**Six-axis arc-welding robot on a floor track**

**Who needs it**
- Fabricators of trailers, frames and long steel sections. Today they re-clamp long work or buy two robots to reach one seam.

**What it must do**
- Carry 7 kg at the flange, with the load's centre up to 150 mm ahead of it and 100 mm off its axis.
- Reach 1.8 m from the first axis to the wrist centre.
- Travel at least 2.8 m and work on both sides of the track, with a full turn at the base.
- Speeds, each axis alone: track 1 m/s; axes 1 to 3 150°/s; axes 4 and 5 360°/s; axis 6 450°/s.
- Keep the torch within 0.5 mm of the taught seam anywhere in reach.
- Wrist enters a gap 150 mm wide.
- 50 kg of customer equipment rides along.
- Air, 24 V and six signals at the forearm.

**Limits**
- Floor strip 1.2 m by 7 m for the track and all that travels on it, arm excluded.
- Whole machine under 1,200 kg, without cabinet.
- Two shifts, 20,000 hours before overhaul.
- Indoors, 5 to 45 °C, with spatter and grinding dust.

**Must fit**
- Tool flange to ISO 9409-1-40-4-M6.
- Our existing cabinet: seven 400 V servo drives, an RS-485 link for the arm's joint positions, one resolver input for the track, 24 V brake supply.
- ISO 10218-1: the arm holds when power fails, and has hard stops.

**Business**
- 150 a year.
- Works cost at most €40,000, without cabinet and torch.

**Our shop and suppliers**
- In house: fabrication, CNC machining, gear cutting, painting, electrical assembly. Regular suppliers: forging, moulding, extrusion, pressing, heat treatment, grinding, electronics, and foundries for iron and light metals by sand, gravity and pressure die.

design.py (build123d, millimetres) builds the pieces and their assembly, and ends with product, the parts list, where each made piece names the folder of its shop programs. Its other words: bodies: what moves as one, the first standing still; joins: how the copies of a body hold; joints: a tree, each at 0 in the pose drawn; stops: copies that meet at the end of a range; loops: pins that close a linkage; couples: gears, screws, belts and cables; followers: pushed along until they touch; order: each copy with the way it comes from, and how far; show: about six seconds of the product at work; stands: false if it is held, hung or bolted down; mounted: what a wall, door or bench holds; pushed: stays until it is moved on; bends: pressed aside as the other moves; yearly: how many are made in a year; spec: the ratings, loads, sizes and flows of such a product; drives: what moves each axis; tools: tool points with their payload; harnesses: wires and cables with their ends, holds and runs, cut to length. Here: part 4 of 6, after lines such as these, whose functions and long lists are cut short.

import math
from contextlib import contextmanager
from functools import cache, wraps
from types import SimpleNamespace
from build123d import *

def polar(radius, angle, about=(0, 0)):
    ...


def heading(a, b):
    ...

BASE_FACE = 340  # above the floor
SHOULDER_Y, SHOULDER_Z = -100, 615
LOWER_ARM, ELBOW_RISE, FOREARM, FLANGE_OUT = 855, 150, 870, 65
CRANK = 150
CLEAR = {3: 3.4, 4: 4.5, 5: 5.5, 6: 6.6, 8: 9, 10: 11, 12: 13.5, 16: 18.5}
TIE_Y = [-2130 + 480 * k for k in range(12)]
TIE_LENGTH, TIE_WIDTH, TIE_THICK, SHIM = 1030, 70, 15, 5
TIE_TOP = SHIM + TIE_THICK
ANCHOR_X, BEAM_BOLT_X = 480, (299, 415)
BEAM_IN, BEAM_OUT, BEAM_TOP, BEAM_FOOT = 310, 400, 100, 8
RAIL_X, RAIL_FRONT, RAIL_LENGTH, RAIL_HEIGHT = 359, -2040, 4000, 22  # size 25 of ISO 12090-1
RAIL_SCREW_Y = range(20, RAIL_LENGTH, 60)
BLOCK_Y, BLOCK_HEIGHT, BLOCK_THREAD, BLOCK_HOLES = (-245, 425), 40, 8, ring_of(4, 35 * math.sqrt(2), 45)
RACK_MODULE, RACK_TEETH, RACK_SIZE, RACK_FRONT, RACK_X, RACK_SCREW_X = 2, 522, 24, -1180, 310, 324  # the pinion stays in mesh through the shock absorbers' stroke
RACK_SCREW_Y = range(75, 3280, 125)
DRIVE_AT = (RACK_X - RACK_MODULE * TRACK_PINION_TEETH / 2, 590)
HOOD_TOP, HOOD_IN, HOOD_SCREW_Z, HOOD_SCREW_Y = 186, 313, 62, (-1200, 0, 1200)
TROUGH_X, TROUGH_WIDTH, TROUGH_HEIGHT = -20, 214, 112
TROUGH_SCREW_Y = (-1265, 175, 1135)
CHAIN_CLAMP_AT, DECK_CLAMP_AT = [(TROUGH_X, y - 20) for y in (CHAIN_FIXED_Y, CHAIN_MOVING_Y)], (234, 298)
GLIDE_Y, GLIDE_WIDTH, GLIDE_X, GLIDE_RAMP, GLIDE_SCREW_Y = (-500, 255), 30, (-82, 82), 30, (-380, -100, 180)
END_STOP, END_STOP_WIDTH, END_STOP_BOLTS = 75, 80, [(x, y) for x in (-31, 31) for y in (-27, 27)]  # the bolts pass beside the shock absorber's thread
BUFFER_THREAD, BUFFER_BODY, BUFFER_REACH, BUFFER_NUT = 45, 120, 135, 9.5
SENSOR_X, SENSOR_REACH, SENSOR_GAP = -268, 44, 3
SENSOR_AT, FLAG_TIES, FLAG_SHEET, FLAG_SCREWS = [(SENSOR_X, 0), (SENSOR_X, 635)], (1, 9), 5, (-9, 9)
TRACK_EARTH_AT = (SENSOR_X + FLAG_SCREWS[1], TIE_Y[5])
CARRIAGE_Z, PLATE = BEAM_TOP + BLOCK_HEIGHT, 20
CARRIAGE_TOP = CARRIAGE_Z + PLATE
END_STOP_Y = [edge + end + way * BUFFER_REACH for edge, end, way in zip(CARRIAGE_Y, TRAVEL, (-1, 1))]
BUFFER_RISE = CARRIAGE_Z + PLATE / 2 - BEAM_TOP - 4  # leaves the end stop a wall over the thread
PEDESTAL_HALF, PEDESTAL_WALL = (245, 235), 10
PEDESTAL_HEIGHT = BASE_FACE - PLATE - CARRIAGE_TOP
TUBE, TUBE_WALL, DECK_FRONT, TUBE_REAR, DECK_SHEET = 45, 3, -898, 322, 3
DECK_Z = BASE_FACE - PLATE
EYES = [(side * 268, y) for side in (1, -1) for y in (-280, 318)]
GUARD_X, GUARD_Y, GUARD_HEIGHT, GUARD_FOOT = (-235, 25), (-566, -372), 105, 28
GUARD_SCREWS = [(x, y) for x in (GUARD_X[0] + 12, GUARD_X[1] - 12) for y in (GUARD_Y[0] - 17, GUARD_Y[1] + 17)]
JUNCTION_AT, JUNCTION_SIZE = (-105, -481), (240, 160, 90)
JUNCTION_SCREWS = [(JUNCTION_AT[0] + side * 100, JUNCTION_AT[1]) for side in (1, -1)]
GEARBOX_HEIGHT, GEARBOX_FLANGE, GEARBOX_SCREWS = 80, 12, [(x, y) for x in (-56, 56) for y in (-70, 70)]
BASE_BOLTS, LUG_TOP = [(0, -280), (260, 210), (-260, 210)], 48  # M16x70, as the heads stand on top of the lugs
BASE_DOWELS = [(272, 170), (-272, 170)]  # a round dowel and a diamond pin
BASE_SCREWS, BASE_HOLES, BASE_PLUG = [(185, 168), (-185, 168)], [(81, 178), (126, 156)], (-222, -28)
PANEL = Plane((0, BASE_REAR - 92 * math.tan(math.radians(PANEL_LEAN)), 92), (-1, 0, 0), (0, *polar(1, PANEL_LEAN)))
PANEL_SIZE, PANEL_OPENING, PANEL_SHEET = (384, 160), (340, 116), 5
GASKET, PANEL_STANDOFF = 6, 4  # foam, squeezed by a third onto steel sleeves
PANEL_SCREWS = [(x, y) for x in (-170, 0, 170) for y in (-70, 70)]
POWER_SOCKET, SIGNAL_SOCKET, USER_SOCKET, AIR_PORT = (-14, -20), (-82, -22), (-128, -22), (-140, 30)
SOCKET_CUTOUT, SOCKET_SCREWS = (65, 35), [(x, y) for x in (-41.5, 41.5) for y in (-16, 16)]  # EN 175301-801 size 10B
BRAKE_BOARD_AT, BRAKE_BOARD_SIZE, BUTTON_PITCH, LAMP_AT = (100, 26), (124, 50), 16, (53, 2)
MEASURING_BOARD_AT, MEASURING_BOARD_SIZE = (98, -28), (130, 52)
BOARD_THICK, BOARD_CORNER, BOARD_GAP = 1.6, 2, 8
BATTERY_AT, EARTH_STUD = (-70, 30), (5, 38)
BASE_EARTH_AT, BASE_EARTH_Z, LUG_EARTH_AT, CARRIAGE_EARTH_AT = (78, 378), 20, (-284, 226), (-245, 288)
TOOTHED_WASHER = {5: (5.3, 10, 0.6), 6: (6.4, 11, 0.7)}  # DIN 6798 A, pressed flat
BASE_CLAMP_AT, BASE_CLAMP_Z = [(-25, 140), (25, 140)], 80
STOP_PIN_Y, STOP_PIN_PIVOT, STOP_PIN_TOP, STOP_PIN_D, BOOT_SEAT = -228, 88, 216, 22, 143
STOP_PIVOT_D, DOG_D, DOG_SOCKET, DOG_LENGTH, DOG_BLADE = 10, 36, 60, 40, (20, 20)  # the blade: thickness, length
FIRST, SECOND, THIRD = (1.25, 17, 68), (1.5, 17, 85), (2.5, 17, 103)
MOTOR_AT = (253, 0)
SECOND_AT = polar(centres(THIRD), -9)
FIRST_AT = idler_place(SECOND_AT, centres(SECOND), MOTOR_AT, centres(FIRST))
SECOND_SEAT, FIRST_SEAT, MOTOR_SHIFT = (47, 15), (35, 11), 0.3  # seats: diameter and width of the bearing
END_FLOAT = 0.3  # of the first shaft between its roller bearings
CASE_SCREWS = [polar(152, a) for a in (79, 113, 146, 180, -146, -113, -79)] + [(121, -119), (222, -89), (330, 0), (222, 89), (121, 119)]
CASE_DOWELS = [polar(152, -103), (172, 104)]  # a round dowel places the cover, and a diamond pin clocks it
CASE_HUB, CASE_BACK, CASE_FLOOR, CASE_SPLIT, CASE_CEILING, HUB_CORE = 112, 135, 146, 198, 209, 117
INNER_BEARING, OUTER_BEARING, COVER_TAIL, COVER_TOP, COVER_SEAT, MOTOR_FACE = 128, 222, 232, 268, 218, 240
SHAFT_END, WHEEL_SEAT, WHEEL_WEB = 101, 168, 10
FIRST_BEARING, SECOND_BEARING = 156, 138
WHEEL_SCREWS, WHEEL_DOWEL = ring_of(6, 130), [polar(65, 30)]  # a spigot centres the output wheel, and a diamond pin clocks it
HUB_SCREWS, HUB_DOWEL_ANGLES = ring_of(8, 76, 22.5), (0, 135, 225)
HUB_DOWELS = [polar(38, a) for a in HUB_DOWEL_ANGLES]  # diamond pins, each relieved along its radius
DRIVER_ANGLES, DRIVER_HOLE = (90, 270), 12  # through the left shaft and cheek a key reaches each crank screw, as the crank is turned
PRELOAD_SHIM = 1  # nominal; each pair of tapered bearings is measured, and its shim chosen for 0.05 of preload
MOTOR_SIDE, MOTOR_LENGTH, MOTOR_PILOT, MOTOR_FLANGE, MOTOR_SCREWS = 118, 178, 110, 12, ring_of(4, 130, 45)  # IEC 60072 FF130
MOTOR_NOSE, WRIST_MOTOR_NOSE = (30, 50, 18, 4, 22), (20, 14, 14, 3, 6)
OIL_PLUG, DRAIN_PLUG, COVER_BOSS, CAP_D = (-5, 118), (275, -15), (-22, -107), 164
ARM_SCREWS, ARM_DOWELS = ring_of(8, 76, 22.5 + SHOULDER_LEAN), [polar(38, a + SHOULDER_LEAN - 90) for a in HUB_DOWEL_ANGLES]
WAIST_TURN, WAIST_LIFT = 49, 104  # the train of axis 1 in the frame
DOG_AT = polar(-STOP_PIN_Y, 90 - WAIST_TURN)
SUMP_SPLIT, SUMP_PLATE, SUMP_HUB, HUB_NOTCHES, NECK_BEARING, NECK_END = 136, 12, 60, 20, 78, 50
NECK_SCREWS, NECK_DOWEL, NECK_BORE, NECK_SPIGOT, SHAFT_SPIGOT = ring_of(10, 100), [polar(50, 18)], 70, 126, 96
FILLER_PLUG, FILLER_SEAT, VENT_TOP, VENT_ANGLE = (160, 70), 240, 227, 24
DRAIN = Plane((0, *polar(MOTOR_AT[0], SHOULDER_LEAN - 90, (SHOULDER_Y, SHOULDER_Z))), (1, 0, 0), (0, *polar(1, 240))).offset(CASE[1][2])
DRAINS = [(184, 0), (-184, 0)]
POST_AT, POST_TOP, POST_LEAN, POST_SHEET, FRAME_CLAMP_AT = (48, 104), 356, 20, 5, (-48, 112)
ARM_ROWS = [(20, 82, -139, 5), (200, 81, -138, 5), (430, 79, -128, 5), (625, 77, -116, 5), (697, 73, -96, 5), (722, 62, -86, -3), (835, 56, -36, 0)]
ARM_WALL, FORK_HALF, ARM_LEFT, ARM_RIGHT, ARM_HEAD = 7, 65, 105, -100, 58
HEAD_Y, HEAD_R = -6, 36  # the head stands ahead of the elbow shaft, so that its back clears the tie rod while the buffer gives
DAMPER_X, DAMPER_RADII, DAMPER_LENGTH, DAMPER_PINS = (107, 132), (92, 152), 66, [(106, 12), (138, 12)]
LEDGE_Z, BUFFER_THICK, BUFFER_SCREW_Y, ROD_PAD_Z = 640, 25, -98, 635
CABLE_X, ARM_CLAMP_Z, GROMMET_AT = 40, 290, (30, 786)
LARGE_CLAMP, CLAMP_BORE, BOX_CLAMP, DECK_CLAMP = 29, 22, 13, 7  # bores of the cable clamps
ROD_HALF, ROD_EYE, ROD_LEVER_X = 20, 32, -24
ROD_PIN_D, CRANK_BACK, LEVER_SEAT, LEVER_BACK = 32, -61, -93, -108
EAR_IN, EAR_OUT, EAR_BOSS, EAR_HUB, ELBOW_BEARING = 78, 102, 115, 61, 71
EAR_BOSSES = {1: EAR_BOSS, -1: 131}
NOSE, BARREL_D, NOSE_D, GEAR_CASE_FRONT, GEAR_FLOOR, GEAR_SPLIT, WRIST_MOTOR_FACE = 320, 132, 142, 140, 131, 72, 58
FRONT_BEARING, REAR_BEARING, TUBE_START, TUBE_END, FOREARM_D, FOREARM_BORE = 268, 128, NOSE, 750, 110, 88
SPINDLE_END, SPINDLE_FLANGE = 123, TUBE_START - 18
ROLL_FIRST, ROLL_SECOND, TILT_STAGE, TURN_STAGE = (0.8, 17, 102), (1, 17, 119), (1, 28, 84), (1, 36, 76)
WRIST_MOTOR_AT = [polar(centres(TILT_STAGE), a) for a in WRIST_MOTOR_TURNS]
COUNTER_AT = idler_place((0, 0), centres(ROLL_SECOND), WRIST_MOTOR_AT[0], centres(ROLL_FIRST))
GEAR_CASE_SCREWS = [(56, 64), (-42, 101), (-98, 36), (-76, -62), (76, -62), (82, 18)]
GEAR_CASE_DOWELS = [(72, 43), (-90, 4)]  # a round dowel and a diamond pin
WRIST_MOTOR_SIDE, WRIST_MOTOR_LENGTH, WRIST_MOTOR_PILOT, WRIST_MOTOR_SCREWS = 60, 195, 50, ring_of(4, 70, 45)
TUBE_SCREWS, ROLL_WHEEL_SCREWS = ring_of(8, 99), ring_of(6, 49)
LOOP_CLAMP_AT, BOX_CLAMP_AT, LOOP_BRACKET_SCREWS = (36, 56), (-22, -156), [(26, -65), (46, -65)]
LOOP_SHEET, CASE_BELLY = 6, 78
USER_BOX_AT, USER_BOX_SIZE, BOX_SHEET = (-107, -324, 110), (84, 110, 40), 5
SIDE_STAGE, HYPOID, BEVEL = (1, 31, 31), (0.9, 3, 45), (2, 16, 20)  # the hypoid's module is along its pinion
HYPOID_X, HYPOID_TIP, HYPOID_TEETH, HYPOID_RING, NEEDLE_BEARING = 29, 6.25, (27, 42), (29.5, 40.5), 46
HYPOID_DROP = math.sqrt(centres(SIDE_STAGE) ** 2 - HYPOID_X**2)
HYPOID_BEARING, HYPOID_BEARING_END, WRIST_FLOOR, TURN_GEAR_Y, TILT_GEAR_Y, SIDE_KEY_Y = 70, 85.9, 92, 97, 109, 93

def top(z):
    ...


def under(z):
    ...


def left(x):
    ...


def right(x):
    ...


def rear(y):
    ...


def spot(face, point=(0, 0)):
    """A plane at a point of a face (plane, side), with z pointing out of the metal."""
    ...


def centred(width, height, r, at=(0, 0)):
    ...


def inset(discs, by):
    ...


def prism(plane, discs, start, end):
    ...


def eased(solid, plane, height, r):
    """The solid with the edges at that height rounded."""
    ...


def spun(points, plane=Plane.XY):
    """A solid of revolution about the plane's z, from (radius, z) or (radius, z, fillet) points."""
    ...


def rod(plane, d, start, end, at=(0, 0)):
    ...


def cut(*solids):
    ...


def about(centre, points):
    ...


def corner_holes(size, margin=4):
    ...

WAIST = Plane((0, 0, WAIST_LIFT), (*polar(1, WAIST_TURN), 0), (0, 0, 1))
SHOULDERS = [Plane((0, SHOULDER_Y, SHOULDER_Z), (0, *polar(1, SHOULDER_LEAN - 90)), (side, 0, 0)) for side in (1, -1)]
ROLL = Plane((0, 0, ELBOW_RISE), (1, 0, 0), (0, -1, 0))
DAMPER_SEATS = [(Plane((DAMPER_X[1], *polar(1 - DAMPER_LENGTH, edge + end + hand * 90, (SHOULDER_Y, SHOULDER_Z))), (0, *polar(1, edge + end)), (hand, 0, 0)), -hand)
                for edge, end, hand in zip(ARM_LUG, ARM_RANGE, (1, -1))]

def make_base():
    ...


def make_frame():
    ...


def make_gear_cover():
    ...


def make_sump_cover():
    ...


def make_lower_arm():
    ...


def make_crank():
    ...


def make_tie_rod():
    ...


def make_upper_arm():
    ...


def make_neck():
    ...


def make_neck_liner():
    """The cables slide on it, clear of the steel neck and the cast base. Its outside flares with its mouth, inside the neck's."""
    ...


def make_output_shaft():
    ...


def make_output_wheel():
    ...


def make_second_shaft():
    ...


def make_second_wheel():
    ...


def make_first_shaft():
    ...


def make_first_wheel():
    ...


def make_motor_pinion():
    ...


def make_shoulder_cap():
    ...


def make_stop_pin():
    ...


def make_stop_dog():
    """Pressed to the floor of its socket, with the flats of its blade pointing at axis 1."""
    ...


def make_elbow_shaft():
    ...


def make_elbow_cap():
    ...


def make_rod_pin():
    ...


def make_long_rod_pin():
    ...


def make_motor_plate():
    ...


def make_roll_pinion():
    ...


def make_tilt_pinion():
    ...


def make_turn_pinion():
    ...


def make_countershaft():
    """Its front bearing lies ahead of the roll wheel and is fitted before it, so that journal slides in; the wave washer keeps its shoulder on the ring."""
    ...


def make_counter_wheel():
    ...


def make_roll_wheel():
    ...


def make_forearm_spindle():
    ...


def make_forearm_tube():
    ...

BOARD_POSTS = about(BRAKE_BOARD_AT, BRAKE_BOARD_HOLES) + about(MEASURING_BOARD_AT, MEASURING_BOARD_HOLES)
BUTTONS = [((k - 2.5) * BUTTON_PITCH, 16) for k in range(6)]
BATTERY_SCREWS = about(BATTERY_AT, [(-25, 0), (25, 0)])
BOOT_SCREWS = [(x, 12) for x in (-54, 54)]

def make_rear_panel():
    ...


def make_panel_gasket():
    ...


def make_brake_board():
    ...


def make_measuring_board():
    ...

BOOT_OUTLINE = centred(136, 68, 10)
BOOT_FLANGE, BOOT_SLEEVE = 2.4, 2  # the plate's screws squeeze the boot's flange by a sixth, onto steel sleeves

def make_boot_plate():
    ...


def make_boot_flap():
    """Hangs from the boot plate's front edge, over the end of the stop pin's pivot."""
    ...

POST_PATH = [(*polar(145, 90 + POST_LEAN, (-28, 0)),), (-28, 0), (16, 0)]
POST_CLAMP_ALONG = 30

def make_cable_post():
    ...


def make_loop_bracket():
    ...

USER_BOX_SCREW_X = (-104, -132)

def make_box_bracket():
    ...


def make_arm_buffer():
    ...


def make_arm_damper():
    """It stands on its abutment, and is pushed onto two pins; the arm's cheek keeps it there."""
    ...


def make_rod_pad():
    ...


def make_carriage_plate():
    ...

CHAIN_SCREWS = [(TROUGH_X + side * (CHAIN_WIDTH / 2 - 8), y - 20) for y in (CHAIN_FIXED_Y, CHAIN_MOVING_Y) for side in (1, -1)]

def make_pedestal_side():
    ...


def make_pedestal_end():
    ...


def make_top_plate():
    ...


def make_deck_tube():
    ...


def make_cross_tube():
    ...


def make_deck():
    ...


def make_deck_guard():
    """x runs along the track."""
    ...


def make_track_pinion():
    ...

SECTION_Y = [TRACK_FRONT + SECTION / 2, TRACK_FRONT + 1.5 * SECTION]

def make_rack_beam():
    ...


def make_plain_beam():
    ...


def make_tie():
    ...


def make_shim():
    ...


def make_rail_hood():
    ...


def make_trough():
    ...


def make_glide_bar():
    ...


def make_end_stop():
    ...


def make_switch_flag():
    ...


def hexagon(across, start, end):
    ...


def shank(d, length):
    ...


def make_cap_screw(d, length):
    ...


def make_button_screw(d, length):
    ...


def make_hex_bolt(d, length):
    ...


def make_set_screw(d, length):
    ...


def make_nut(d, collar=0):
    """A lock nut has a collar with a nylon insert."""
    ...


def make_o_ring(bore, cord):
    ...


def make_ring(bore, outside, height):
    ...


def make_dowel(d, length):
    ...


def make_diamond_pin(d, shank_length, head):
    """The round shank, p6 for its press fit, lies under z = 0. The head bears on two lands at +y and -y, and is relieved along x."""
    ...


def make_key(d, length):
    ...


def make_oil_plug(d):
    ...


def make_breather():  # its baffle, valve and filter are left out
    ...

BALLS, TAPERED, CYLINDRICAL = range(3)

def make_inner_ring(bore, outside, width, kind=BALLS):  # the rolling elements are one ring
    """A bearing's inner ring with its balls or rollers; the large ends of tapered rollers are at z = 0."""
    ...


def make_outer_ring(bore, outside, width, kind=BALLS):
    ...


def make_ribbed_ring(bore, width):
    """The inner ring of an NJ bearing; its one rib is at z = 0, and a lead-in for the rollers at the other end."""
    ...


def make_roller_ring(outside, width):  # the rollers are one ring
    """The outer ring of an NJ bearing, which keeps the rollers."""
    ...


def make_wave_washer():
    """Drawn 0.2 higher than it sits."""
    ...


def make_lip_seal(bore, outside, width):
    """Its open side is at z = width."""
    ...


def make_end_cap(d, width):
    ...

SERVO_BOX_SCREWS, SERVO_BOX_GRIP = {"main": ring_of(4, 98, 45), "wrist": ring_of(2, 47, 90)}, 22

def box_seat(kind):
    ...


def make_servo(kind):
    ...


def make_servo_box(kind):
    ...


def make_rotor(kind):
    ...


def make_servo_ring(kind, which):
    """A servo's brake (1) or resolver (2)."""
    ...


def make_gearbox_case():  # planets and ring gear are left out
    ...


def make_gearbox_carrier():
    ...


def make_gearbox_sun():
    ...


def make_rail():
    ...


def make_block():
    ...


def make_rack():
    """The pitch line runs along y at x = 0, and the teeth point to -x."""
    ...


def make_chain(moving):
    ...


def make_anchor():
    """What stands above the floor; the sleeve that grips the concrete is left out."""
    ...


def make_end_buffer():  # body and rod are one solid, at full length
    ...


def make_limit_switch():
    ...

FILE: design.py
@cache
def make_eye_bolt():
    with BuildPart() as eye:
        add(spun(shank(16, 19) + [(17.5, 0), (17.5, 6), (11, 14), (0, 14)]))
        add(Solid.make_torus(24.5, 7, Plane((0, 0, 35), z_dir=(0, 1, 0))))
    return eye.part


@cache
def make_boot():
    with BuildPart() as boot:
        add(prism(Plane.XY, BOOT_OUTLINE, 0, BOOT_FLANGE))
        cut(rod(Plane.XY, 60, 0, BOOT_FLANGE), *[rod(Plane.XY, 7.6, 0, BOOT_FLANGE, at) for at in BOOT_SCREWS])
        add(spun([(23.5, -3), (26.4, -3), (26.4, 0), (33, 0), (33, 7, 3), (26, 10), (27, 17, 3), (19, 20), (20, 27, 3), (14, 29), (14, 34), (10.4, 34), (10.4, 27), (16, 24), (16, 18), (23.5, 14)]))
    return boot.part


def clamp_rise(bore):
    return bore / 2 + 9

@cache
def make_cable_clamp(bore):
    """A rubber-lined ring on an M6 stud; the cable runs along x."""
    rise = clamp_rise(bore)
    with BuildPart() as clamp:
        add([rod(Plane.YZ, bore + 7, -8, 8, (0, rise)), spun(shank(6, 14) + [(7, 0), (7, 8), (0, 8)])])
        cut(rod(Plane.YZ, bore, -9, 9, (0, rise)))
    return clamp.part


@cache
def make_grommet():
    with BuildPart() as grommet:
        add(spun([(CLAMP_BORE / 2, -14), (18.1, -14), (18.1, 0), (20, 0), (20, 3), (CLAMP_BORE / 2, 3)]))
    return grommet.part


def enclosure(size, r):
    """A box with its lid, standing on z = 0."""
    plan = centred(*size[:2], r)
    add([prism(Plane.XY, plan, 0, 0.7 * size[2]), prism(Plane.XY, inset(plan, 0.8), 0, size[2] - 4), eased(prism(Plane.XY, plan, 0.7 * size[2] + 1, size[2]), Plane.XY, size[2], 2)])
    cut(prism(Plane.XY, inset(plan, 3), 8, size[2] - 3))


USER_BOX_PORTS = [(22, -40), (22, -14), (-20, -40)]


@cache
def make_user_box():
    with BuildPart() as box:
        enclosure(USER_BOX_SIZE, 6)
        add([rod(Plane.XY, 6, USER_BOX_SIZE[2] - 1, USER_BOX_SIZE[2] + 1.5, at) for at in corner_holes(USER_BOX_SIZE, 8)])
        add([rod(Plane.XY, 14, -10, 0, at) for at in USER_BOX_PORTS])
        cut(*[rod(Plane.XY, 5, 0, 8, (x - USER_BOX_AT[0], ELBOW_RISE - USER_BOX_AT[2])) for x in USER_BOX_SCREW_X])
    return box.part


@cache
def make_junction_box():
    with BuildPart() as box:
        enclosure(JUNCTION_SIZE, 5)
        for x, _ in JUNCTION_SCREWS:
            add(rod(Plane.XY, 18, 1, JUNCTION_SIZE[2] - 1, (x - JUNCTION_AT[0], 0)))
            cut(rod(Plane.XY, 13, 8, JUNCTION_SIZE[2], (x - JUNCTION_AT[0], 0)), rod(Plane.XY, CLEAR[6], 0, 8, (x - JUNCTION_AT[0], 0)))
        add(rod(Plane.YZ, 14, -JUNCTION_SIZE[0] / 2 - 10, -JUNCTION_SIZE[0] / 2, (40, 30)))  # M12 socket
    return box.part


@cache
def make_socket(thread, d):
    with BuildPart() as socket:
        add([spun(shank(thread, 16) + [(d / 2, 0), (d / 2, 22), (d / 2 - 2, 22), (d / 2 - 2, 21), (0, 21)]), hexagon(max(d, thread) + 4, 0, 5)])
    return socket.part


@cache
def make_power_socket():  # its locking levers are left out
    with BuildPart() as socket:
        add([prism(Plane.XY, centred(93, 43, 4), 0, 4), prism(Plane.XY, centred(72, 43, 5), 0, 22), prism(Plane.XY, inset(centred(*SOCKET_CUTOUT, 4), 0.5), -16, 0)])
        cut(*[rod(Plane.XY, CLEAR[4], 0, 4, at) for at in SOCKET_SCREWS])
    return socket.part


@cache
def make_spacer():
    with BuildPart() as spacer:
        add([spun(shank(3, 4.5) + [(0, 0)]), hexagon(5.5, 0, BOARD_GAP)])
        cut(rod(Plane.XY, 3, 2, BOARD_GAP))
    return spacer.part


@cache
def make_button_cap():
    """It seals the panel's hole; its plunger ends 0.3 over the board's button."""
    with BuildPart() as cap:
        add(spun([(0, -2.6), (2, -2.6), (2, 6), (3.5, 6), (3.5, -2), (4.8, -2), (5.6, -0.5), (5.6, 0), (5.35, 0), (5.35, PANEL_SHEET), (7, PANEL_SHEET), (7, 7, 1), (0, 7)]))
    return cap.part


@cache
def make_light_pipe():  # bedded in clear silicone, which holds and seals it
    with BuildPart() as pipe:
        add(spun([(0, -6.5), (2.5, -6.5), (2.5, PANEL_SHEET), (3.5, PANEL_SHEET), (3.5, 6.5, 1), (0, 6.5)]))
    return pipe.part


@cache
def make_battery():
    with BuildPart() as battery:
        add(eased(prism(Plane.XY, centred(76, 36, 7), 0, 40), Plane.XY, 40, 5))
        cut(*[rod(Plane.XY, 5, 0, 8, (x, 0)) for x in (-25, 25)])
    return battery.part


# ======== Places
def on(frame, face, points=((0, 0),)):
    """Places at points of a face, z pointing out of it."""
    return [frame * spot(face, p).location for p in points]


def up(z):
    return Pos(0, 0, z)


def down(z):
    """At height z, turned over."""
    return Pos(0, 0, z) * Rot(180, 0, 0)


def meshing(stage, wheel_at, wheel_turn, pinion_at):
    """The turn at which a stage's pinion lies in its wheel's teeth."""
    way = heading(wheel_at, pinion_at)
    return (way + 180 + 180 / stage[1] - (wheel_turn - way) * stage[2] / stage[1]) % (360 / stage[1])


FLOOR, BASE = Location(), up(BASE_FACE)
TRAINS = [BASE * plane.location for plane in (WAIST, *SHOULDERS)]
SHOULDER = BASE * Pos(0, SHOULDER_Y, SHOULDER_Z)
ELBOW = SHOULDER * up(LOWER_ARM)
FORE = ELBOW * ROLL.location
WRIST, HAND = ELBOW * Pos(0, -FOREARM, ELBOW_RISE), FORE * up(FOREARM)
LEFTWARD, RIGHTWARD = spot(left(0)).location, spot(right(0)).location
ELBOW_SIDES = [ELBOW * LEFTWARD, ELBOW * RIGHTWARD]
ROD_EYES = [joint * Pos(0, CRANK, 0) * LEFTWARD for joint in (SHOULDER, ELBOW)]
REAR_PANEL = BASE * PANEL.location * up(PANEL_STANDOFF)

SECOND_TURN = meshing(THIRD, (0, 0), 0, SECOND_AT)
FIRST_TURN = meshing(SECOND, SECOND_AT, SECOND_TURN, FIRST_AT)
SECONDS = [train * Pos(*SECOND_AT) * Rot(0, 0, SECOND_TURN) for train in TRAINS]
FIRSTS = [train * Pos(*FIRST_AT) * Rot(0, 0, FIRST_TURN) for train in TRAINS]
MOTORS = [train * Pos(*MOTOR_AT, MOTOR_FACE) for train in TRAINS]
ROTORS = [motor * Rot(0, 0, meshing(FIRST, FIRST_AT, FIRST_TURN, MOTOR_AT)) for motor in MOTORS]
MAIN_BEARINGS = [TRAINS[0] * up(CASE_CEILING)] + [train * seat for train in TRAINS[1:] for seat in (down(INNER_BEARING + 25), up(OUTER_BEARING))]
SECOND_BEARINGS = [shaft * seat for shaft in SECONDS for seat in (down(SECOND_BEARING + 15), up(CASE_CEILING))]
FIRST_BEARINGS = [shaft * seat for shaft in FIRSTS for seat in (down(FIRST_BEARING + FIRST_SEAT[1]), up(CASE_CEILING))]
CASE_JOINTS = [(TRAINS[0], under(SUMP_SPLIT))] + [(train, top(CASE_SPLIT)) for train in TRAINS[1:]]
PIN_BACKS = [eye * down(z) for eye, z in zip(ROD_EYES, (CRANK_BACK, LEVER_SEAT))]

COUNTER_TURN = meshing(ROLL_SECOND, (0, 0), 0, COUNTER_AT)
COUNTER = FORE * Pos(*COUNTER_AT) * Rot(0, 0, COUNTER_TURN)
WRIST_MOTORS = [FORE * Pos(*at) * Rot(0, 0, turn) * down(WRIST_MOTOR_FACE) for at, turn in zip(WRIST_MOTOR_AT, (0, 0, 180))]
WRIST_PINIONS = [FORE * Pos(*at, WRIST_MOTOR_FACE) * Rot(0, 0, meshing(*wheel, at))
                 for at, wheel in zip(WRIST_MOTOR_AT, ((ROLL_FIRST, COUNTER_AT, COUNTER_TURN), (TILT_STAGE, (0, 0), 0), (TURN_STAGE, (0, 0), 0)))]
SMALL_BEARINGS = [COUNTER * up(GEAR_SPLIT - 8), COUNTER * up(129), FORE * up(GEAR_SPLIT - 8)]
TILT_SHAFT_BEARINGS = [FORE * up(SPINDLE_END), FORE * up(TUBE_END - 15)]
HYPOID_AT = [(side * HYPOID_X, -HYPOID_DROP) for side in (-1, 1)]
HYPOID_TURNS = [meshing(SIDE_STAGE, (0, 0), 0, at) for at in HYPOID_AT]
HYPOIDS = [HAND * Pos(*at) * Rot(0, 0, turn) * down(0) for at, turn in zip(HYPOID_AT, HYPOID_TURNS)]
HYPOID_ENDS = (TILT_GEAR_Y + 8, TURN_GEAR_Y + 8)
CROSS = WRIST * LEFTWARD
HYPOID_WHEELS = [WRIST * RIGHTWARD, CROSS]
TORCH = HAND * up(FLANGE_OUT)

DRIVE = Pos(*DRIVE_AT, CARRIAGE_TOP)
TRACK_MOTOR = DRIVE * up(GEARBOX_HEIGHT) * Rot(0, 0, -90)
TRACK_SHAFT = DRIVE * Rot(0, 0, math.degrees((RACK_FRONT - DRIVE_AT[1]) % (RACK_MODULE * math.pi) / (RACK_X - DRIVE_AT[0])))
END_STOPS = [Pos(x, y, BEAM_TOP) * Rot(0, 0, turn) for y, turn in zip(END_STOP_Y, (0, 180)) for x in (RAIL_X, -RAIL_X)]
END_BUFFERS = [stop * up(BUFFER_RISE) * Rot(-90, 0, 0) for stop in END_STOPS]
FLAGS = [Pos(SENSOR_X, TIE_Y[k], TIE_TOP) * Rot(0, 0, 90) for k in FLAG_TIES]
HOODS = [Pos(0, y, 0) * Rot(0, 0, turn) for turn in (0, 180) for y in SECTION_Y]
TROUGHS = [Pos(TROUGH_X, y, TIE_TOP) * Rot(0, 0, turn) for y, turn in zip(SECTION_Y, (0, 180))]
BLOCKS = [Pos(x, y, BEAM_TOP) for x in (RAIL_X, -RAIL_X) for y in BLOCK_Y]
EYE_BOLTS = [BASE * Pos(*at) * Rot(0, 0, turn) for at, turn in zip(EYES, (-10, 80, 45, 0))]
STOP_PIN = BASE * Pos(0, STOP_PIN_Y, STOP_PIN_PIVOT)
BOOT = BASE * Pos(0, STOP_PIN_Y, BOOT_SEAT)
POST = BASE * Pos(*POST_AT, POST_TOP) * Rot(0, 0, 90)
POST_SEAT = POST * Pos(POST_PATH[0][0], 0, POST_PATH[0][1]) * Rot(0, -90 - POST_LEAN, 0) * Pos(-POST_CLAMP_ALONG, 0, 0)
LOOP_BRACKET = ELBOW * up(ELBOW_RISE - CASE_BELLY - LOOP_SHEET)
CLAMPS = [BASE * Pos(*FRAME_CLAMP_AT, POST_TOP + 14) * Rot(0, 0, 90), POST_SEAT,
          SHOULDER * Pos(0, ARM_ROWS[0][3], ARM_CLAMP_Z) * Pos(CABLE_X, -8.5, 0) * Rot(90, 0, 90),
          LOOP_BRACKET * Pos(*LOOP_CLAMP_AT) * Rot(180, 0, 90), *[BASE * Pos(*at, BASE_CLAMP_Z) * Rot(180, 0, 90) for at in BASE_CLAMP_AT]]
LARGE_CLAMPS = [Pos(*at, z) * Rot(0, 0, 90) for at, z in zip(CHAIN_CLAMP_AT, (TIE_TOP + 2, CARRIAGE_TOP))]
BOX_CLAMP_SEAT, DECK_CLAMP_SEAT = LOOP_BRACKET * Pos(*BOX_CLAMP_AT) * Rot(180, 0, 130), BASE * Pos(*DECK_CLAMP_AT) * Rot(0, 0, 90)
USER_BOX = ELBOW * Pos(*USER_BOX_AT) * Rot(90, 0, 0)
TRACK_EARTH, PANEL_EARTH = Pos(*TRACK_EARTH_AT, TIE_TOP), REAR_PANEL * Pos(*EARTH_STUD) * down(0)
BONDS = [BASE * Pos(*BASE_EARTH_AT, BASE_EARTH_Z), BASE * Pos(*LUG_EARTH_AT, LUG_TOP), BASE * Pos(*CARRIAGE_EARTH_AT)]
BRAKE_BOARD = REAR_PANEL * Pos(*BRAKE_BOARD_AT, -BOARD_GAP - BOARD_THICK)
MEASURING_BOARD = REAR_PANEL * Pos(*MEASURING_BOARD_AT) * down(-BOARD_GAP)

# Bearings: bore, outside, width, and the kind of rollers
B32926, B32920, B32005, B32006 = (130, 180, 32, TAPERED), (100, 140, 25, TAPERED), (25, 47, 15, TAPERED), (30, 55, 17, TAPERED)
NJ202, NUP2205 = (15, *FIRST_SEAT), (25, 52, 18, CYLINDRICAL)
B61820, B7014, B7013, B6000, B61804 = (100, 125, 13), (70, 110, 20), (65, 100, 18), (10, 26, 8), (20, 32, 7)
B3201, B32905, B61905, B6002, B3802, B61810 = (12, 32, 15.9), (25, 42, 12, TAPERED), (25, 42, 9), (15, 32, 9), (15, 24, 7), (50, 65, 7)

if __name__ == "__main__":
    assembly = Compound(children=[
        *[Pos(x, y, 0) * make_shim() for y in TIE_Y for x in (ANCHOR_X, -ANCHOR_X)],  # Shim
        *[Pos(x, y, 0) * make_anchor() for y in TIE_Y for x in (ANCHOR_X, -ANCHOR_X)],  # Anchor
        *[Pos(x, y, TIE_TOP) * make_nut(12) for y in TIE_Y for x in (ANCHOR_X, -ANCHOR_X)],  # Anchor nut
        *[Pos(0, y, SHIM) * make_tie() for y in TIE_Y],  # Tie
        FLOOR * make_rack_beam(),  # Rack beam-1
        FLOOR * make_plain_beam(),  # Plain beam-1
        *[Pos(side * x, y, TIE_TOP + BEAM_FOOT) * make_hex_bolt(10, 20) for y in TIE_Y for side in (1, -1) for x in BEAM_BOLT_X],  # Beam bolt
        *[Pos(x, RAIL_FRONT, BEAM_TOP) * make_rail() for x in (RAIL_X, -RAIL_X)],  # Rail
        *[Pos(x, RAIL_FRONT + y, BEAM_TOP + 13) * make_cap_screw(6, 25) for x in (RAIL_X, -RAIL_X) for y in RAIL_SCREW_Y],  # Rail screw
        Pos(RACK_X, RACK_FRONT, BEAM_TOP) * make_rack(),  # Rack-1
        *[Pos(RACK_SCREW_X, RACK_FRONT + y, BEAM_TOP + 17) * make_cap_screw(6, 30) for y in RACK_SCREW_Y],  # Rack screw
        *[place * make_rail_hood() for place in HOODS],  # Rail hood
        *[place * make_button_screw(6, 10) for hood in HOODS for place in on(hood, left(BEAM_OUT + 2), [(y, HOOD_SCREW_Z) for y in HOOD_SCREW_Y])],  # Hood screw
        *[place * make_trough() for place in TROUGHS],  # Trough
        *[place * Pos(0, y, 2) * make_button_screw(6, 12) for place, count in zip(TROUGHS, (2, 3)) for y in TROUGH_SCREW_Y[:count]],  # Trough screw
        *[place * make_end_stop() for place in END_STOPS],  # End stop
        *[place * Pos(*at, END_STOP) * make_hex_bolt(10, 90) for place in END_STOPS for at in END_STOP_BOLTS],  # End stop bolt
        *[place * make_end_buffer() for place in END_BUFFERS],  # End buffer
        *[place * up(-END_STOP / 2 - BUFFER_NUT) * make_ring(BUFFER_THREAD, 56, BUFFER_NUT) for place in END_BUFFERS],  # End buffer nut
        *[place * make_switch_flag() for place in FLAGS],  # Switch flag
        *[place * Pos(0, y, FLAG_SHEET) * make_cap_screw(6, 16) for place in FLAGS for y in FLAG_SCREWS],  # Flag screw
        *[place * make_ring(*TOOTHED_WASHER[6]) for place in (TRACK_EARTH, *BONDS)],  # Toothed washer
        TRACK_EARTH * up(TOOTHED_WASHER[6][2]) * make_button_screw(6, 12),  # Track earth screw-1
        *[Pos(TROUGH_X + x, 0, TIE_TOP + 2) * make_glide_bar() for x in GLIDE_X],  # Glide bar
        *[Pos(TROUGH_X + x, y) * down(TIE_TOP) * make_button_screw(6, 20) for x in GLIDE_X for y in GLIDE_SCREW_Y],  # Glide screw
        Pos(TROUGH_X, 0, 0) * make_chain(False),  # Energy chain lower run-1
        Pos(TROUGH_X, 0, 0) * make_chain(True),  # Energy chain-1
        *[Pos(*at, z + 5) * make_button_screw(6, 16) for at, z in zip(CHAIN_SCREWS, (TIE_TOP + 2, TIE_TOP + 2, CARRIAGE_TOP, CARRIAGE_TOP))],  # Chain screw

        *[place * make_block() for place in BLOCKS],  # Block
        up(CARRIAGE_Z) * make_carriage_plate(),  # Carriage plate-1
        *[block * Pos(*at, BLOCK_HEIGHT + PLATE) * make_ring(6.4, 17, 3) for block in BLOCKS for at in BLOCK_HOLES],  # Block washer
        *[block * Pos(*at, BLOCK_HEIGHT + PLATE + 3) * make_cap_screw(6, 30) for block in BLOCKS for at in BLOCK_HOLES],  # Block screw
        *[Pos(x, 0, CARRIAGE_TOP + PEDESTAL_HEIGHT / 2) * LEFTWARD * make_pedestal_side() for x in (PEDESTAL_HALF[0] - PEDESTAL_WALL, -PEDESTAL_HALF[0])],  # Pedestal side
        *[Pos(0, y, CARRIAGE_TOP + PEDESTAL_HEIGHT / 2) * Rot(90, 0, 0) * make_pedestal_end() for y in (PEDESTAL_WALL - PEDESTAL_HALF[1], PEDESTAL_HALF[1])],  # Pedestal end
        up(DECK_Z) * make_top_plate(),  # Top plate-1
        *[Pos(side * (PEDESTAL_HALF[0] + TUBE / 2), TUBE_REAR, DECK_Z - TUBE / 2) * Rot(90, 0, 0) * make_deck_tube() for side in (1, -1)],  # Deck tube
        Pos(-PEDESTAL_HALF[0], DECK_FRONT + TUBE / 2, DECK_Z - TUBE / 2) * LEFTWARD * make_cross_tube(),  # Cross tube-1
        up(DECK_Z) * make_deck(),  # Deck-1
        Pos(*JUNCTION_AT, DECK_Z + DECK_SHEET) * make_junction_box(),  # Junction box-1
        *[Pos(*at, DECK_Z + DECK_SHEET + 8) * make_cap_screw(6, 20) for at in JUNCTION_SCREWS],  # Junction screw
        Pos(sum(GUARD_X) / 2, 0, DECK_Z + DECK_SHEET) * Rot(0, 0, 90) * make_deck_guard(),  # Deck guard-1
        *[Pos(*at, DECK_Z + DECK_SHEET + 2) * make_button_screw(6, 14) for at in GUARD_SCREWS],  # Guard screw
        *[Pos(*at) * down(DECK_Z) * make_nut(6, 1.8) for at in JUNCTION_SCREWS + GUARD_SCREWS],  # Deck nut
        *[place * make_eye_bolt() for place in EYE_BOLTS],  # Eye bolt
        *[Pos(*at, CARRIAGE_TOP) * make_limit_switch() for at in SENSOR_AT],  # Limit switch
        DRIVE * make_gearbox_case(),  # Gearbox case-1
        TRACK_SHAFT * make_gearbox_carrier(),  # Gearbox carrier-1
        TRACK_MOTOR * up(-GEARBOX_HEIGHT) * make_gearbox_sun(),  # Gearbox sun-1
        *[place * make_cap_screw(8, 30) for place in on(DRIVE, top(GEARBOX_FLANGE), GEARBOX_SCREWS)],  # Gearbox screw
        TRACK_SHAFT * up(-58) * make_track_pinion(),  # Track pinion-1
        TRACK_SHAFT * down(-58) * make_ring(10.5, 40, 3),  # Pinion washer-1
        TRACK_SHAFT * down(-61) * make_hex_bolt(10, 20),  # Pinion bolt-1
        TRACK_MOTOR * make_servo("track"),  # Track motor-1
        TRACK_MOTOR * make_rotor("track"),  # Track rotor-1
        TRACK_MOTOR * make_servo_ring("track", 1),  # Track brake-1
        TRACK_MOTOR * make_servo_ring("track", 2),  # Track resolver-1
        *[place * make_cap_screw(8, 25) for place in on(TRACK_MOTOR, top(MOTOR_FLANGE), MOTOR_SCREWS)],  # Track motor screw

        BASE * make_base(),  # Base-1
        *[place * make_ring(17, 30, 3) for place in on(BASE, top(LUG_TOP), BASE_BOLTS)],  # Base washer
        *[place * make_cap_screw(16, 70) for place in on(BASE, top(LUG_TOP + 3), BASE_BOLTS)],  # Base bolt
        BASE * Pos(*BASE_DOWELS[0], -16) * make_dowel(12, 30),  # Base dowel-1
        BASE * Pos(*BASE_DOWELS[1]) * make_diamond_pin(12, 16, 14),  # Base diamond pin-1
        *[place * make_cap_screw(8, 12) for place in on(BASE, top(143), BASE_SCREWS)],  # Base screw
        BASE * Pos(*BASE_PLUG, 137) * make_oil_plug(16),  # Base plug-1
        STOP_PIN * make_stop_pin(),  # Stop pin-1
        STOP_PIN * Pos(0, 21.5, 0) * Rot(90, 0, 0) * make_dowel(STOP_PIVOT_D, 50),  # Stop pivot-1
        BOOT * make_boot_plate(),  # Boot plate-1
        BOOT * Pos(0, -34, 0) * Rot(90, 0, 0) * make_boot_flap(),  # Boot flap-1
        BOOT * up(3) * make_boot(),  # Boot-1
        *[place * make_ring(6.2, 8, BOOT_SLEEVE) for place in on(BOOT, top(3), BOOT_SCREWS)],  # Boot sleeve
        *[place * make_button_screw(6, 14) for place in on(BOOT, top(3 + BOOT_SLEEVE), BOOT_SCREWS)],  # Boot screw
        REAR_PANEL * make_rear_panel(),  # Rear panel-1
        REAR_PANEL * up(-PANEL_STANDOFF) * make_panel_gasket(),  # Panel gasket-1
        *[place * make_ring(6.2, 8, PANEL_STANDOFF) for place in on(REAR_PANEL, under(0), PANEL_SCREWS)],  # Panel sleeve
        *[place * make_cap_screw(6, 16) for place in on(REAR_PANEL, top(PANEL_SHEET), PANEL_SCREWS)],  # Panel screw
        *[REAR_PANEL * Pos(*at) * make_button_cap() for at in about(BRAKE_BOARD_AT, BUTTONS)],  # Button cap
        REAR_PANEL * Pos(*BRAKE_BOARD_AT) * Pos(*LAMP_AT) * make_light_pipe(),  # Light pipe-1
        REAR_PANEL * Pos(*POWER_SOCKET, PANEL_SHEET) * make_power_socket(),  # Power socket-1
        *[place * make_cap_screw(4, 10) for place in on(REAR_PANEL, top(PANEL_SHEET + 4), about(POWER_SOCKET, SOCKET_SCREWS))],  # Socket screw
        *[place * make_socket(20, 23) for place in on(REAR_PANEL, top(PANEL_SHEET), [SIGNAL_SOCKET, USER_SOCKET])],  # Signal socket
        REAR_PANEL * Pos(*AIR_PORT, PANEL_SHEET) * make_socket(16, 14),  # Air fitting-1
        PANEL_EARTH * make_ring(*TOOTHED_WASHER[5]),  # Earth washer-1
        PANEL_EARTH * up(TOOTHED_WASHER[5][2]) * make_button_screw(5, 6),  # Earth screw-1
        *[place * up(TOOTHED_WASHER[6][2]) * make_button_screw(6, 12) for place in BONDS],  # Base earth screw
        *[place * make_spacer() for place in on(REAR_PANEL, under(0), BOARD_POSTS)],  # Board spacer
        BRAKE_BOARD * make_brake_board(),  # Brake board-1
        MEASURING_BOARD * make_measuring_board(),  # Measuring board-1
        *[place * make_button_screw(3, 6) for place in on(REAR_PANEL, under(-BOARD_GAP - BOARD_THICK), BOARD_POSTS)],  # Board screw
        REAR_PANEL * Pos(*BATTERY_AT) * down(0) * make_battery(),  # Battery-1
        *[place * make_button_screw(5, 10) for place in on(REAR_PANEL, top(PANEL_SHEET), BATTERY_SCREWS)],  # Battery screw
        *[place * make_cable_clamp(LARGE_CLAMP) for place in LARGE_CLAMPS],  # Large clamp
        DECK_CLAMP_SEAT * make_cable_clamp(DECK_CLAMP),  # Deck clamp-1
        TRAINS[0] * make_neck(),  # Neck-1
        TRAINS[0] * make_neck_liner(),  # Neck liner-1
        TRAINS[0] * Pos(*NECK_DOWEL[0], NECK_END - 10) * make_dowel(8, 20),  # Neck dowel-1
        *[place * make_cap_screw(12, 50) for place in on(TRAINS[0], under(122 - WAIST_LIFT), NECK_SCREWS)],  # Neck screw
        TRAINS[0] * down(NECK_BEARING + 32) * make_inner_ring(*B32926),  # Neck bearing inner-1
        TRAINS[0] * down(NECK_BEARING + 32) * make_outer_ring(*B32926),  # Neck bearing outer-1
        TRAINS[0] * up(SUMP_HUB + 2) * make_lip_seal(130, 160, 12),  # Neck seal-1

        BASE * make_frame(),  # Frame-1
        TRAINS[0] * Pos(*DOG_AT, SUMP_SPLIT) * Rot(0, 0, -WAIST_TURN) * make_stop_dog(),  # Stop dog-1
        TRAINS[0] * make_sump_cover(),  # Sump cover-1
        *[place * make_cap_screw(8, 25) for place in on(TRAINS[0], under(SUMP_SPLIT - SUMP_PLATE), CASE_SCREWS)],  # Sump screw
        *[train * make_gear_cover() for train in TRAINS[1:]],  # Gear cover
        *[place * make_cap_screw(8, 35) for train in TRAINS[1:] for place in on(train, top(COVER_SEAT), CASE_SCREWS)],  # Cover screw
        *[place * up(-11) * make_dowel(8, 22) for joint in CASE_JOINTS for place in on(*joint, CASE_DOWELS[:1])],  # Cover dowel
        *[place * Rot(0, 0, face[1] * heading(*CASE_DOWELS)) * make_diamond_pin(8, 10, 10) for train, face in CASE_JOINTS for place in on(train, face, CASE_DOWELS[1:])],  # Cover diamond pin
        *[train * make_shoulder_cap() for train in TRAINS[1:]],  # Shoulder cap
        TRAINS[0] * Pos(*DRAIN_PLUG) * down(SUMP_SPLIT - SUMP_PLATE) * make_oil_plug(16),  # Oil plug-1
        *[train * Pos(*OIL_PLUG, 262) * make_oil_plug(16) for train in TRAINS[1:]],  # Oil plug
        TRAINS[0] * Pos(*FILLER_PLUG, FILLER_SEAT) * make_breather(),  # Breather-1
        *[place * up(-1.5) * make_set_screw(12, 8) for place in on(BASE, (DRAIN, 1), DRAINS)],  # Drain plug
        *[BASE * plane.location * up(side * (DAMPER_X[1] - DAMPER_X[0]) / 2) * make_arm_damper() for plane, side in DAMPER_SEATS],  # Arm damper
        *[place * up(-8) * make_dowel(8, 28) for seat in DAMPER_SEATS for place in on(BASE, seat, DAMPER_PINS)],  # Damper pin
        *[train * make_output_shaft() for train in TRAINS[1:]],  # Output shaft
        *[train * up(237) * make_end_cap(50, 10) for train in TRAINS[1:]],  # Output cap
        *[train * Pos(*polar(38, a), 244) * make_end_cap(DRIVER_HOLE, 4) for train in TRAINS[1:] for a in DRIVER_ANGLES],  # Access cap
        *[train * Pos(*at) * Rot(0, 0, a) * down(SHAFT_END) * make_diamond_pin(8, 10, 10) for train in TRAINS[1:] for at, a in zip(HUB_DOWELS, HUB_DOWEL_ANGLES)],  # Hub dowel
        *[train * make_output_wheel() for train in TRAINS],  # Output wheel
        *[place * make_cap_screw(10, 20) for train in TRAINS for place in on(train, top(WHEEL_SEAT + WHEEL_WEB), WHEEL_SCREWS)],  # Wheel screw
        *[train * Pos(*WHEEL_DOWEL[0], WHEEL_SEAT) * Rot(0, 0, heading((0, 0), WHEEL_DOWEL[0])) * make_diamond_pin(10, 10, 10) for train in TRAINS],  # Wheel dowel
        *[place * make_inner_ring(*B32920) for place in MAIN_BEARINGS],  # Main bearing inner
        *[place * make_outer_ring(*B32920) for place in MAIN_BEARINGS],  # Main bearing outer
        *[place * up(25) * make_ring(128, 139.8, PRELOAD_SHIM) for place in MAIN_BEARINGS[::2]],  # Main shim
        *[place * make_lip_seal(100, 125, 12) for place in (TRAINS[0] * down(249), TRAINS[1] * up(CASE_HUB + 1), TRAINS[2] * up(CASE_HUB + 1))],  # Main seal
        *[place * make_second_shaft() for place in SECONDS],  # Second shaft
        *[place * up(198) * make_key(30, 18) for place in SECONDS],  # Second key

        *[place * make_second_wheel() for place in SECONDS],  # Second wheel
        *[place * make_inner_ring(*B32005) for place in SECOND_BEARINGS],  # Second bearing inner
        *[place * make_outer_ring(*B32005) for place in SECOND_BEARINGS],  # Second bearing outer
        *[place * up(15) * make_ring(37, 46.8, PRELOAD_SHIM) for place in SECOND_BEARINGS[1::2]],  # Second shim
        *[place * make_first_shaft() for place in FIRSTS],  # First shaft
        *[place * up(177) * make_key(20, 16) for place in FIRSTS],  # First key
        *[place * make_first_wheel() for place in FIRSTS],  # First wheel
        *[place * make_ribbed_ring(NJ202[0], FIRST_SEAT[1]) for place in FIRST_BEARINGS],  # First bearing inner
        *[place * up(k % 2 * END_FLOAT) * make_roller_ring(*FIRST_SEAT) for k, place in enumerate(FIRST_BEARINGS)],  # First bearing outer
        *[place * up(-0.75) * make_o_ring(MOTOR_PILOT, 2) for place in MOTORS],  # Main O-ring
        *[place * make_servo("main") for place in MOTORS],  # Main motor
        *[place * make_servo_box("main") for place in MOTORS],  # Main motor box
        *[place * make_cap_screw(4, 30) for motor in MOTORS for place in on(motor, top(box_seat("main") + SERVO_BOX_GRIP), SERVO_BOX_SCREWS["main"])],  # Main box screw
        *[place * make_rotor("main") for place in ROTORS],  # Main rotor
        *[place * make_servo_ring("main", 1) for place in MOTORS],  # Main brake
        *[place * make_servo_ring("main", 2) for place in MOTORS],  # Main resolver
        *[place * down(0) * make_motor_pinion() for place in ROTORS],  # Motor pinion
        *[place * Pos(-MOTOR_NOSE[0] / 2, 0, -MOTOR_NOSE[4]) * LEFTWARD * make_dowel(4, MOTOR_NOSE[0]) for place in ROTORS],  # Motor pin
        *[place * make_cap_screw(8, 25) for motor in MOTORS for place in on(motor, top(MOTOR_FLANGE), MOTOR_SCREWS)],  # Motor screw
        POST * make_cable_post(),  # Cable post-1
        *[POST * Pos(0, y, POST_SHEET) * make_cap_screw(6, 14) for y in (-14, 14)],  # Post screw
        *[place * make_cable_clamp(CLAMP_BORE) for place in CLAMPS],  # Cable clamp
        BOX_CLAMP_SEAT * make_cable_clamp(BOX_CLAMP),  # Box clamp-1
        *[place * down(-wall) * make_nut(6, 1.8) for place, wall in zip(CLAMPS[1:4] + [BOX_CLAMP_SEAT], (POST_SHEET, ARM_WALL, LOOP_SHEET, LOOP_SHEET))],  # Clamp nut

        SHOULDER * make_lower_arm(),  # Lower arm-1
        *[place * make_cap_screw(12, 45) for place in on(SHOULDER, right(73), ARM_SCREWS)],  # Arm screw
        SHOULDER * LEFTWARD * up(ARM_RIGHT + 5) * make_inner_ring(*B61820),  # Crank bearing inner-1
        SHOULDER * LEFTWARD * up(ARM_RIGHT + 5) * make_outer_ring(*B61820),  # Crank bearing outer-1
        SHOULDER * LEFTWARD * make_crank(),  # Crank-1
        *[place * make_cap_screw(12, 60) for place in on(SHOULDER, left(-58), ARM_SCREWS)],  # Crank screw
        SHOULDER * up(LEDGE_Z + 1) * make_arm_buffer(),  # Arm buffer-1
        *[place * make_ring(6.2, 8, 9) for face in (left(75), right(-75)) for place in on(SHOULDER, face, [(BUFFER_SCREW_Y, LEDGE_Z + 14)])],  # Buffer sleeve
        *[place * make_button_screw(6, 16) for face in (left(84), right(-84)) for place in on(SHOULDER, face, [(BUFFER_SCREW_Y, LEDGE_Z + 14)])],  # Buffer screw
        SHOULDER * Pos(0, ARM_ROWS[0][3] + 6, ROD_PAD_Z) * Rot(90, 0, 0) * make_rod_pad(),  # Rod pad-1
        *[place * make_ring(6.2, 8, 5) for place in on(SHOULDER, rear(ARM_ROWS[0][3]), [(0, ROD_PAD_Z - 18)])],  # Pad sleeve
        *[place * make_button_screw(6, 12) for place in on(SHOULDER, rear(ARM_ROWS[0][3] + 5), [(0, ROD_PAD_Z - 18)])],  # Pad screw
        *[place * make_grommet() for place in on(SHOULDER, rear(-3), [GROMMET_AT])],  # Grommet
        SHOULDER * Pos(0, CRANK, 0) * make_tie_rod(),  # Tie rod-1
        ROD_EYES[0] * make_rod_pin(),  # Rod pin-1
        ROD_EYES[1] * make_long_rod_pin(),  # Long rod pin-1
        *[place * make_ring(10.5, 40, 3) for place in PIN_BACKS],  # Pin washer
        *[place * up(3) * make_hex_bolt(10, 20) for place in PIN_BACKS],  # Pin bolt
        *[eye * up(-15) * make_inner_ring(*NUP2205) for eye in ROD_EYES],  # Rod bearing inner
        *[eye * up(-15) * make_outer_ring(*NUP2205) for eye in ROD_EYES],  # Rod bearing outer
        *[eye * up(-19.5) * make_lip_seal(30, 40, 4) for eye in ROD_EYES],  # Rod seal
        *[eye * up(3) * make_ring(8.4, 30, 2) for eye in ROD_EYES],  # Rod washer
        *[eye * up(5) * make_button_screw(8, 16) for eye in ROD_EYES],  # Rod screw
        *[eye * up(ROD_HALF - 7) * make_end_cap(52, 7) for eye in ROD_EYES],  # Rod cap

        ELBOW * make_upper_arm(),  # Upper arm-1
        ELBOW * LEFTWARD * make_elbow_shaft(),  # Elbow shaft-1
        ELBOW * Rot(-90, 0, 0) * up(HEAD_Y + HEAD_R) * make_set_screw(8, 16),  # Elbow set screw-1
        *[side * down(ELBOW_BEARING + 17) * make_inner_ring(*B32006) for side in ELBOW_SIDES],  # Elbow bearing inner
        *[side * down(ELBOW_BEARING + 17) * make_outer_ring(*B32006) for side in ELBOW_SIDES],  # Elbow bearing outer
        *[side * up(ELBOW_BEARING - 8) * make_lip_seal(30, 47, 7) for side in ELBOW_SIDES],  # Elbow seal
        *[side * up(ELBOW_BEARING + 16) * make_ring(10.5, 28, PRELOAD_SHIM) for side in ELBOW_SIDES],  # Elbow shim
        *[side * up(ELBOW_BEARING + 17) * make_ring(10.5, 40, 3) for side in ELBOW_SIDES],  # Elbow washer
        *[side * up(ELBOW_BEARING + 20) * make_hex_bolt(10, 20) for side in ELBOW_SIDES],  # Elbow bolt
        *[side * up(boss - EAR_BOSS) * make_elbow_cap() for side, boss in zip(ELBOW_SIDES, EAR_BOSSES.values())],  # Elbow cap
        FORE * make_motor_plate(),  # Motor plate-1
        *[place * make_cap_screw(6, 20) for place in on(FORE, under(WRIST_MOTOR_FACE + 6.5), GEAR_CASE_SCREWS)],  # Plate screw
        FORE * Pos(*GEAR_CASE_DOWELS[0], GEAR_SPLIT - 9) * make_dowel(6, 16),  # Plate dowel-1
        FORE * Pos(*GEAR_CASE_DOWELS[1], GEAR_SPLIT) * Rot(0, 0, heading(*GEAR_CASE_DOWELS)) * make_diamond_pin(6, 9, 7),  # Plate diamond pin-1
        *[place * up(-0.575) * make_o_ring(WRIST_MOTOR_PILOT, 1.5) for place in WRIST_MOTORS],  # Wrist O-ring
        *[place * make_servo("wrist") for place in WRIST_MOTORS],  # Wrist motor
        *[place * make_servo_box("wrist") for place in WRIST_MOTORS],  # Wrist motor box
        *[place * make_cap_screw(4, 30) for motor in WRIST_MOTORS for place in on(motor, top(box_seat("wrist") + SERVO_BOX_GRIP), SERVO_BOX_SCREWS["wrist"])],  # Wrist box screw
        *[place * down(0) * make_rotor("wrist") for place in WRIST_PINIONS],  # Wrist rotor
        *[place * make_servo_ring("wrist", 1) for place in WRIST_MOTORS],  # Wrist brake
        *[place * make_servo_ring("wrist", 2) for place in WRIST_MOTORS],  # Wrist resolver
        *[place * make_cap_screw(5, 16) for motor in WRIST_MOTORS for place in on(motor, top(7.5), WRIST_MOTOR_SCREWS)],  # Wrist motor screw
        WRIST_PINIONS[0] * make_roll_pinion(),  # Roll pinion-1
        WRIST_PINIONS[1] * make_tilt_pinion(),  # Tilt pinion-1
        WRIST_PINIONS[2] * make_turn_pinion(),  # Turn pinion-1
        *[place * Pos(-WRIST_MOTOR_NOSE[0] / 2, 0, WRIST_MOTOR_NOSE[4]) * LEFTWARD * make_dowel(3, WRIST_MOTOR_NOSE[0]) for place in WRIST_PINIONS],  # Wrist motor pin
        COUNTER * make_countershaft(),  # Countershaft-1
        COUNTER * up(101) * make_key(14, 14),  # Counter key-1
        COUNTER * make_counter_wheel(),  # Counter wheel-1
        *[place * make_inner_ring(*B6000) for place in SMALL_BEARINGS],  # Small bearing inner
        *[place * make_outer_ring(*B6000) for place in SMALL_BEARINGS],  # Small bearing outer
        COUNTER * up(GEAR_SPLIT - 9) * make_wave_washer(),  # Wave washer-1
        LOOP_BRACKET * make_loop_bracket(),  # Loop bracket-1
        *[place * make_button_screw(5, 14) for place in on(LOOP_BRACKET, under(0), LOOP_BRACKET_SCREWS)],  # Loop screw
        ELBOW * up(ELBOW_RISE) * Rot(-90, 0, 0) * make_box_bracket(),  # Box bracket-1
        *[place * make_cap_screw(6, 14) for place in on(ELBOW, right(-EAR_IN - BOX_SHEET), [(-282, ELBOW_RISE), (-262, ELBOW_RISE)])],  # Bracket screw
        USER_BOX * make_user_box(),  # Forearm box-1
        *[place * make_button_screw(5, 12) for place in on(ELBOW, rear(USER_BOX_AT[1] + BOX_SHEET), [(x, ELBOW_RISE) for x in USER_BOX_SCREW_X])],  # Box screw

        FORE * make_forearm_spindle(),  # Forearm spindle-1
        FORE * make_forearm_tube(),  # Forearm tube-1
        *[place * make_cap_screw(5, 30) for place in on(FORE, under(SPINDLE_FLANGE), TUBE_SCREWS)],  # Tube screw
        FORE * up(FRONT_BEARING) * make_inner_ring(*B7014),  # Nose bearing inner-1
        FORE * up(FRONT_BEARING) * make_outer_ring(*B7014),  # Nose bearing outer-1
        FORE * up(REAR_BEARING) * make_inner_ring(*B7013),  # Tail bearing inner-1
        FORE * up(REAR_BEARING) * make_outer_ring(*B7013),  # Tail bearing outer-1
        FORE * down(NOSE - 1) * make_lip_seal(110, 130, 12),  # Nose seal-1
        FORE * down(REAR_BEARING) * make_ring(65.2, 75, PRELOAD_SHIM),  # Tail shim-1
        FORE * make_roll_wheel(),  # Roll wheel-1
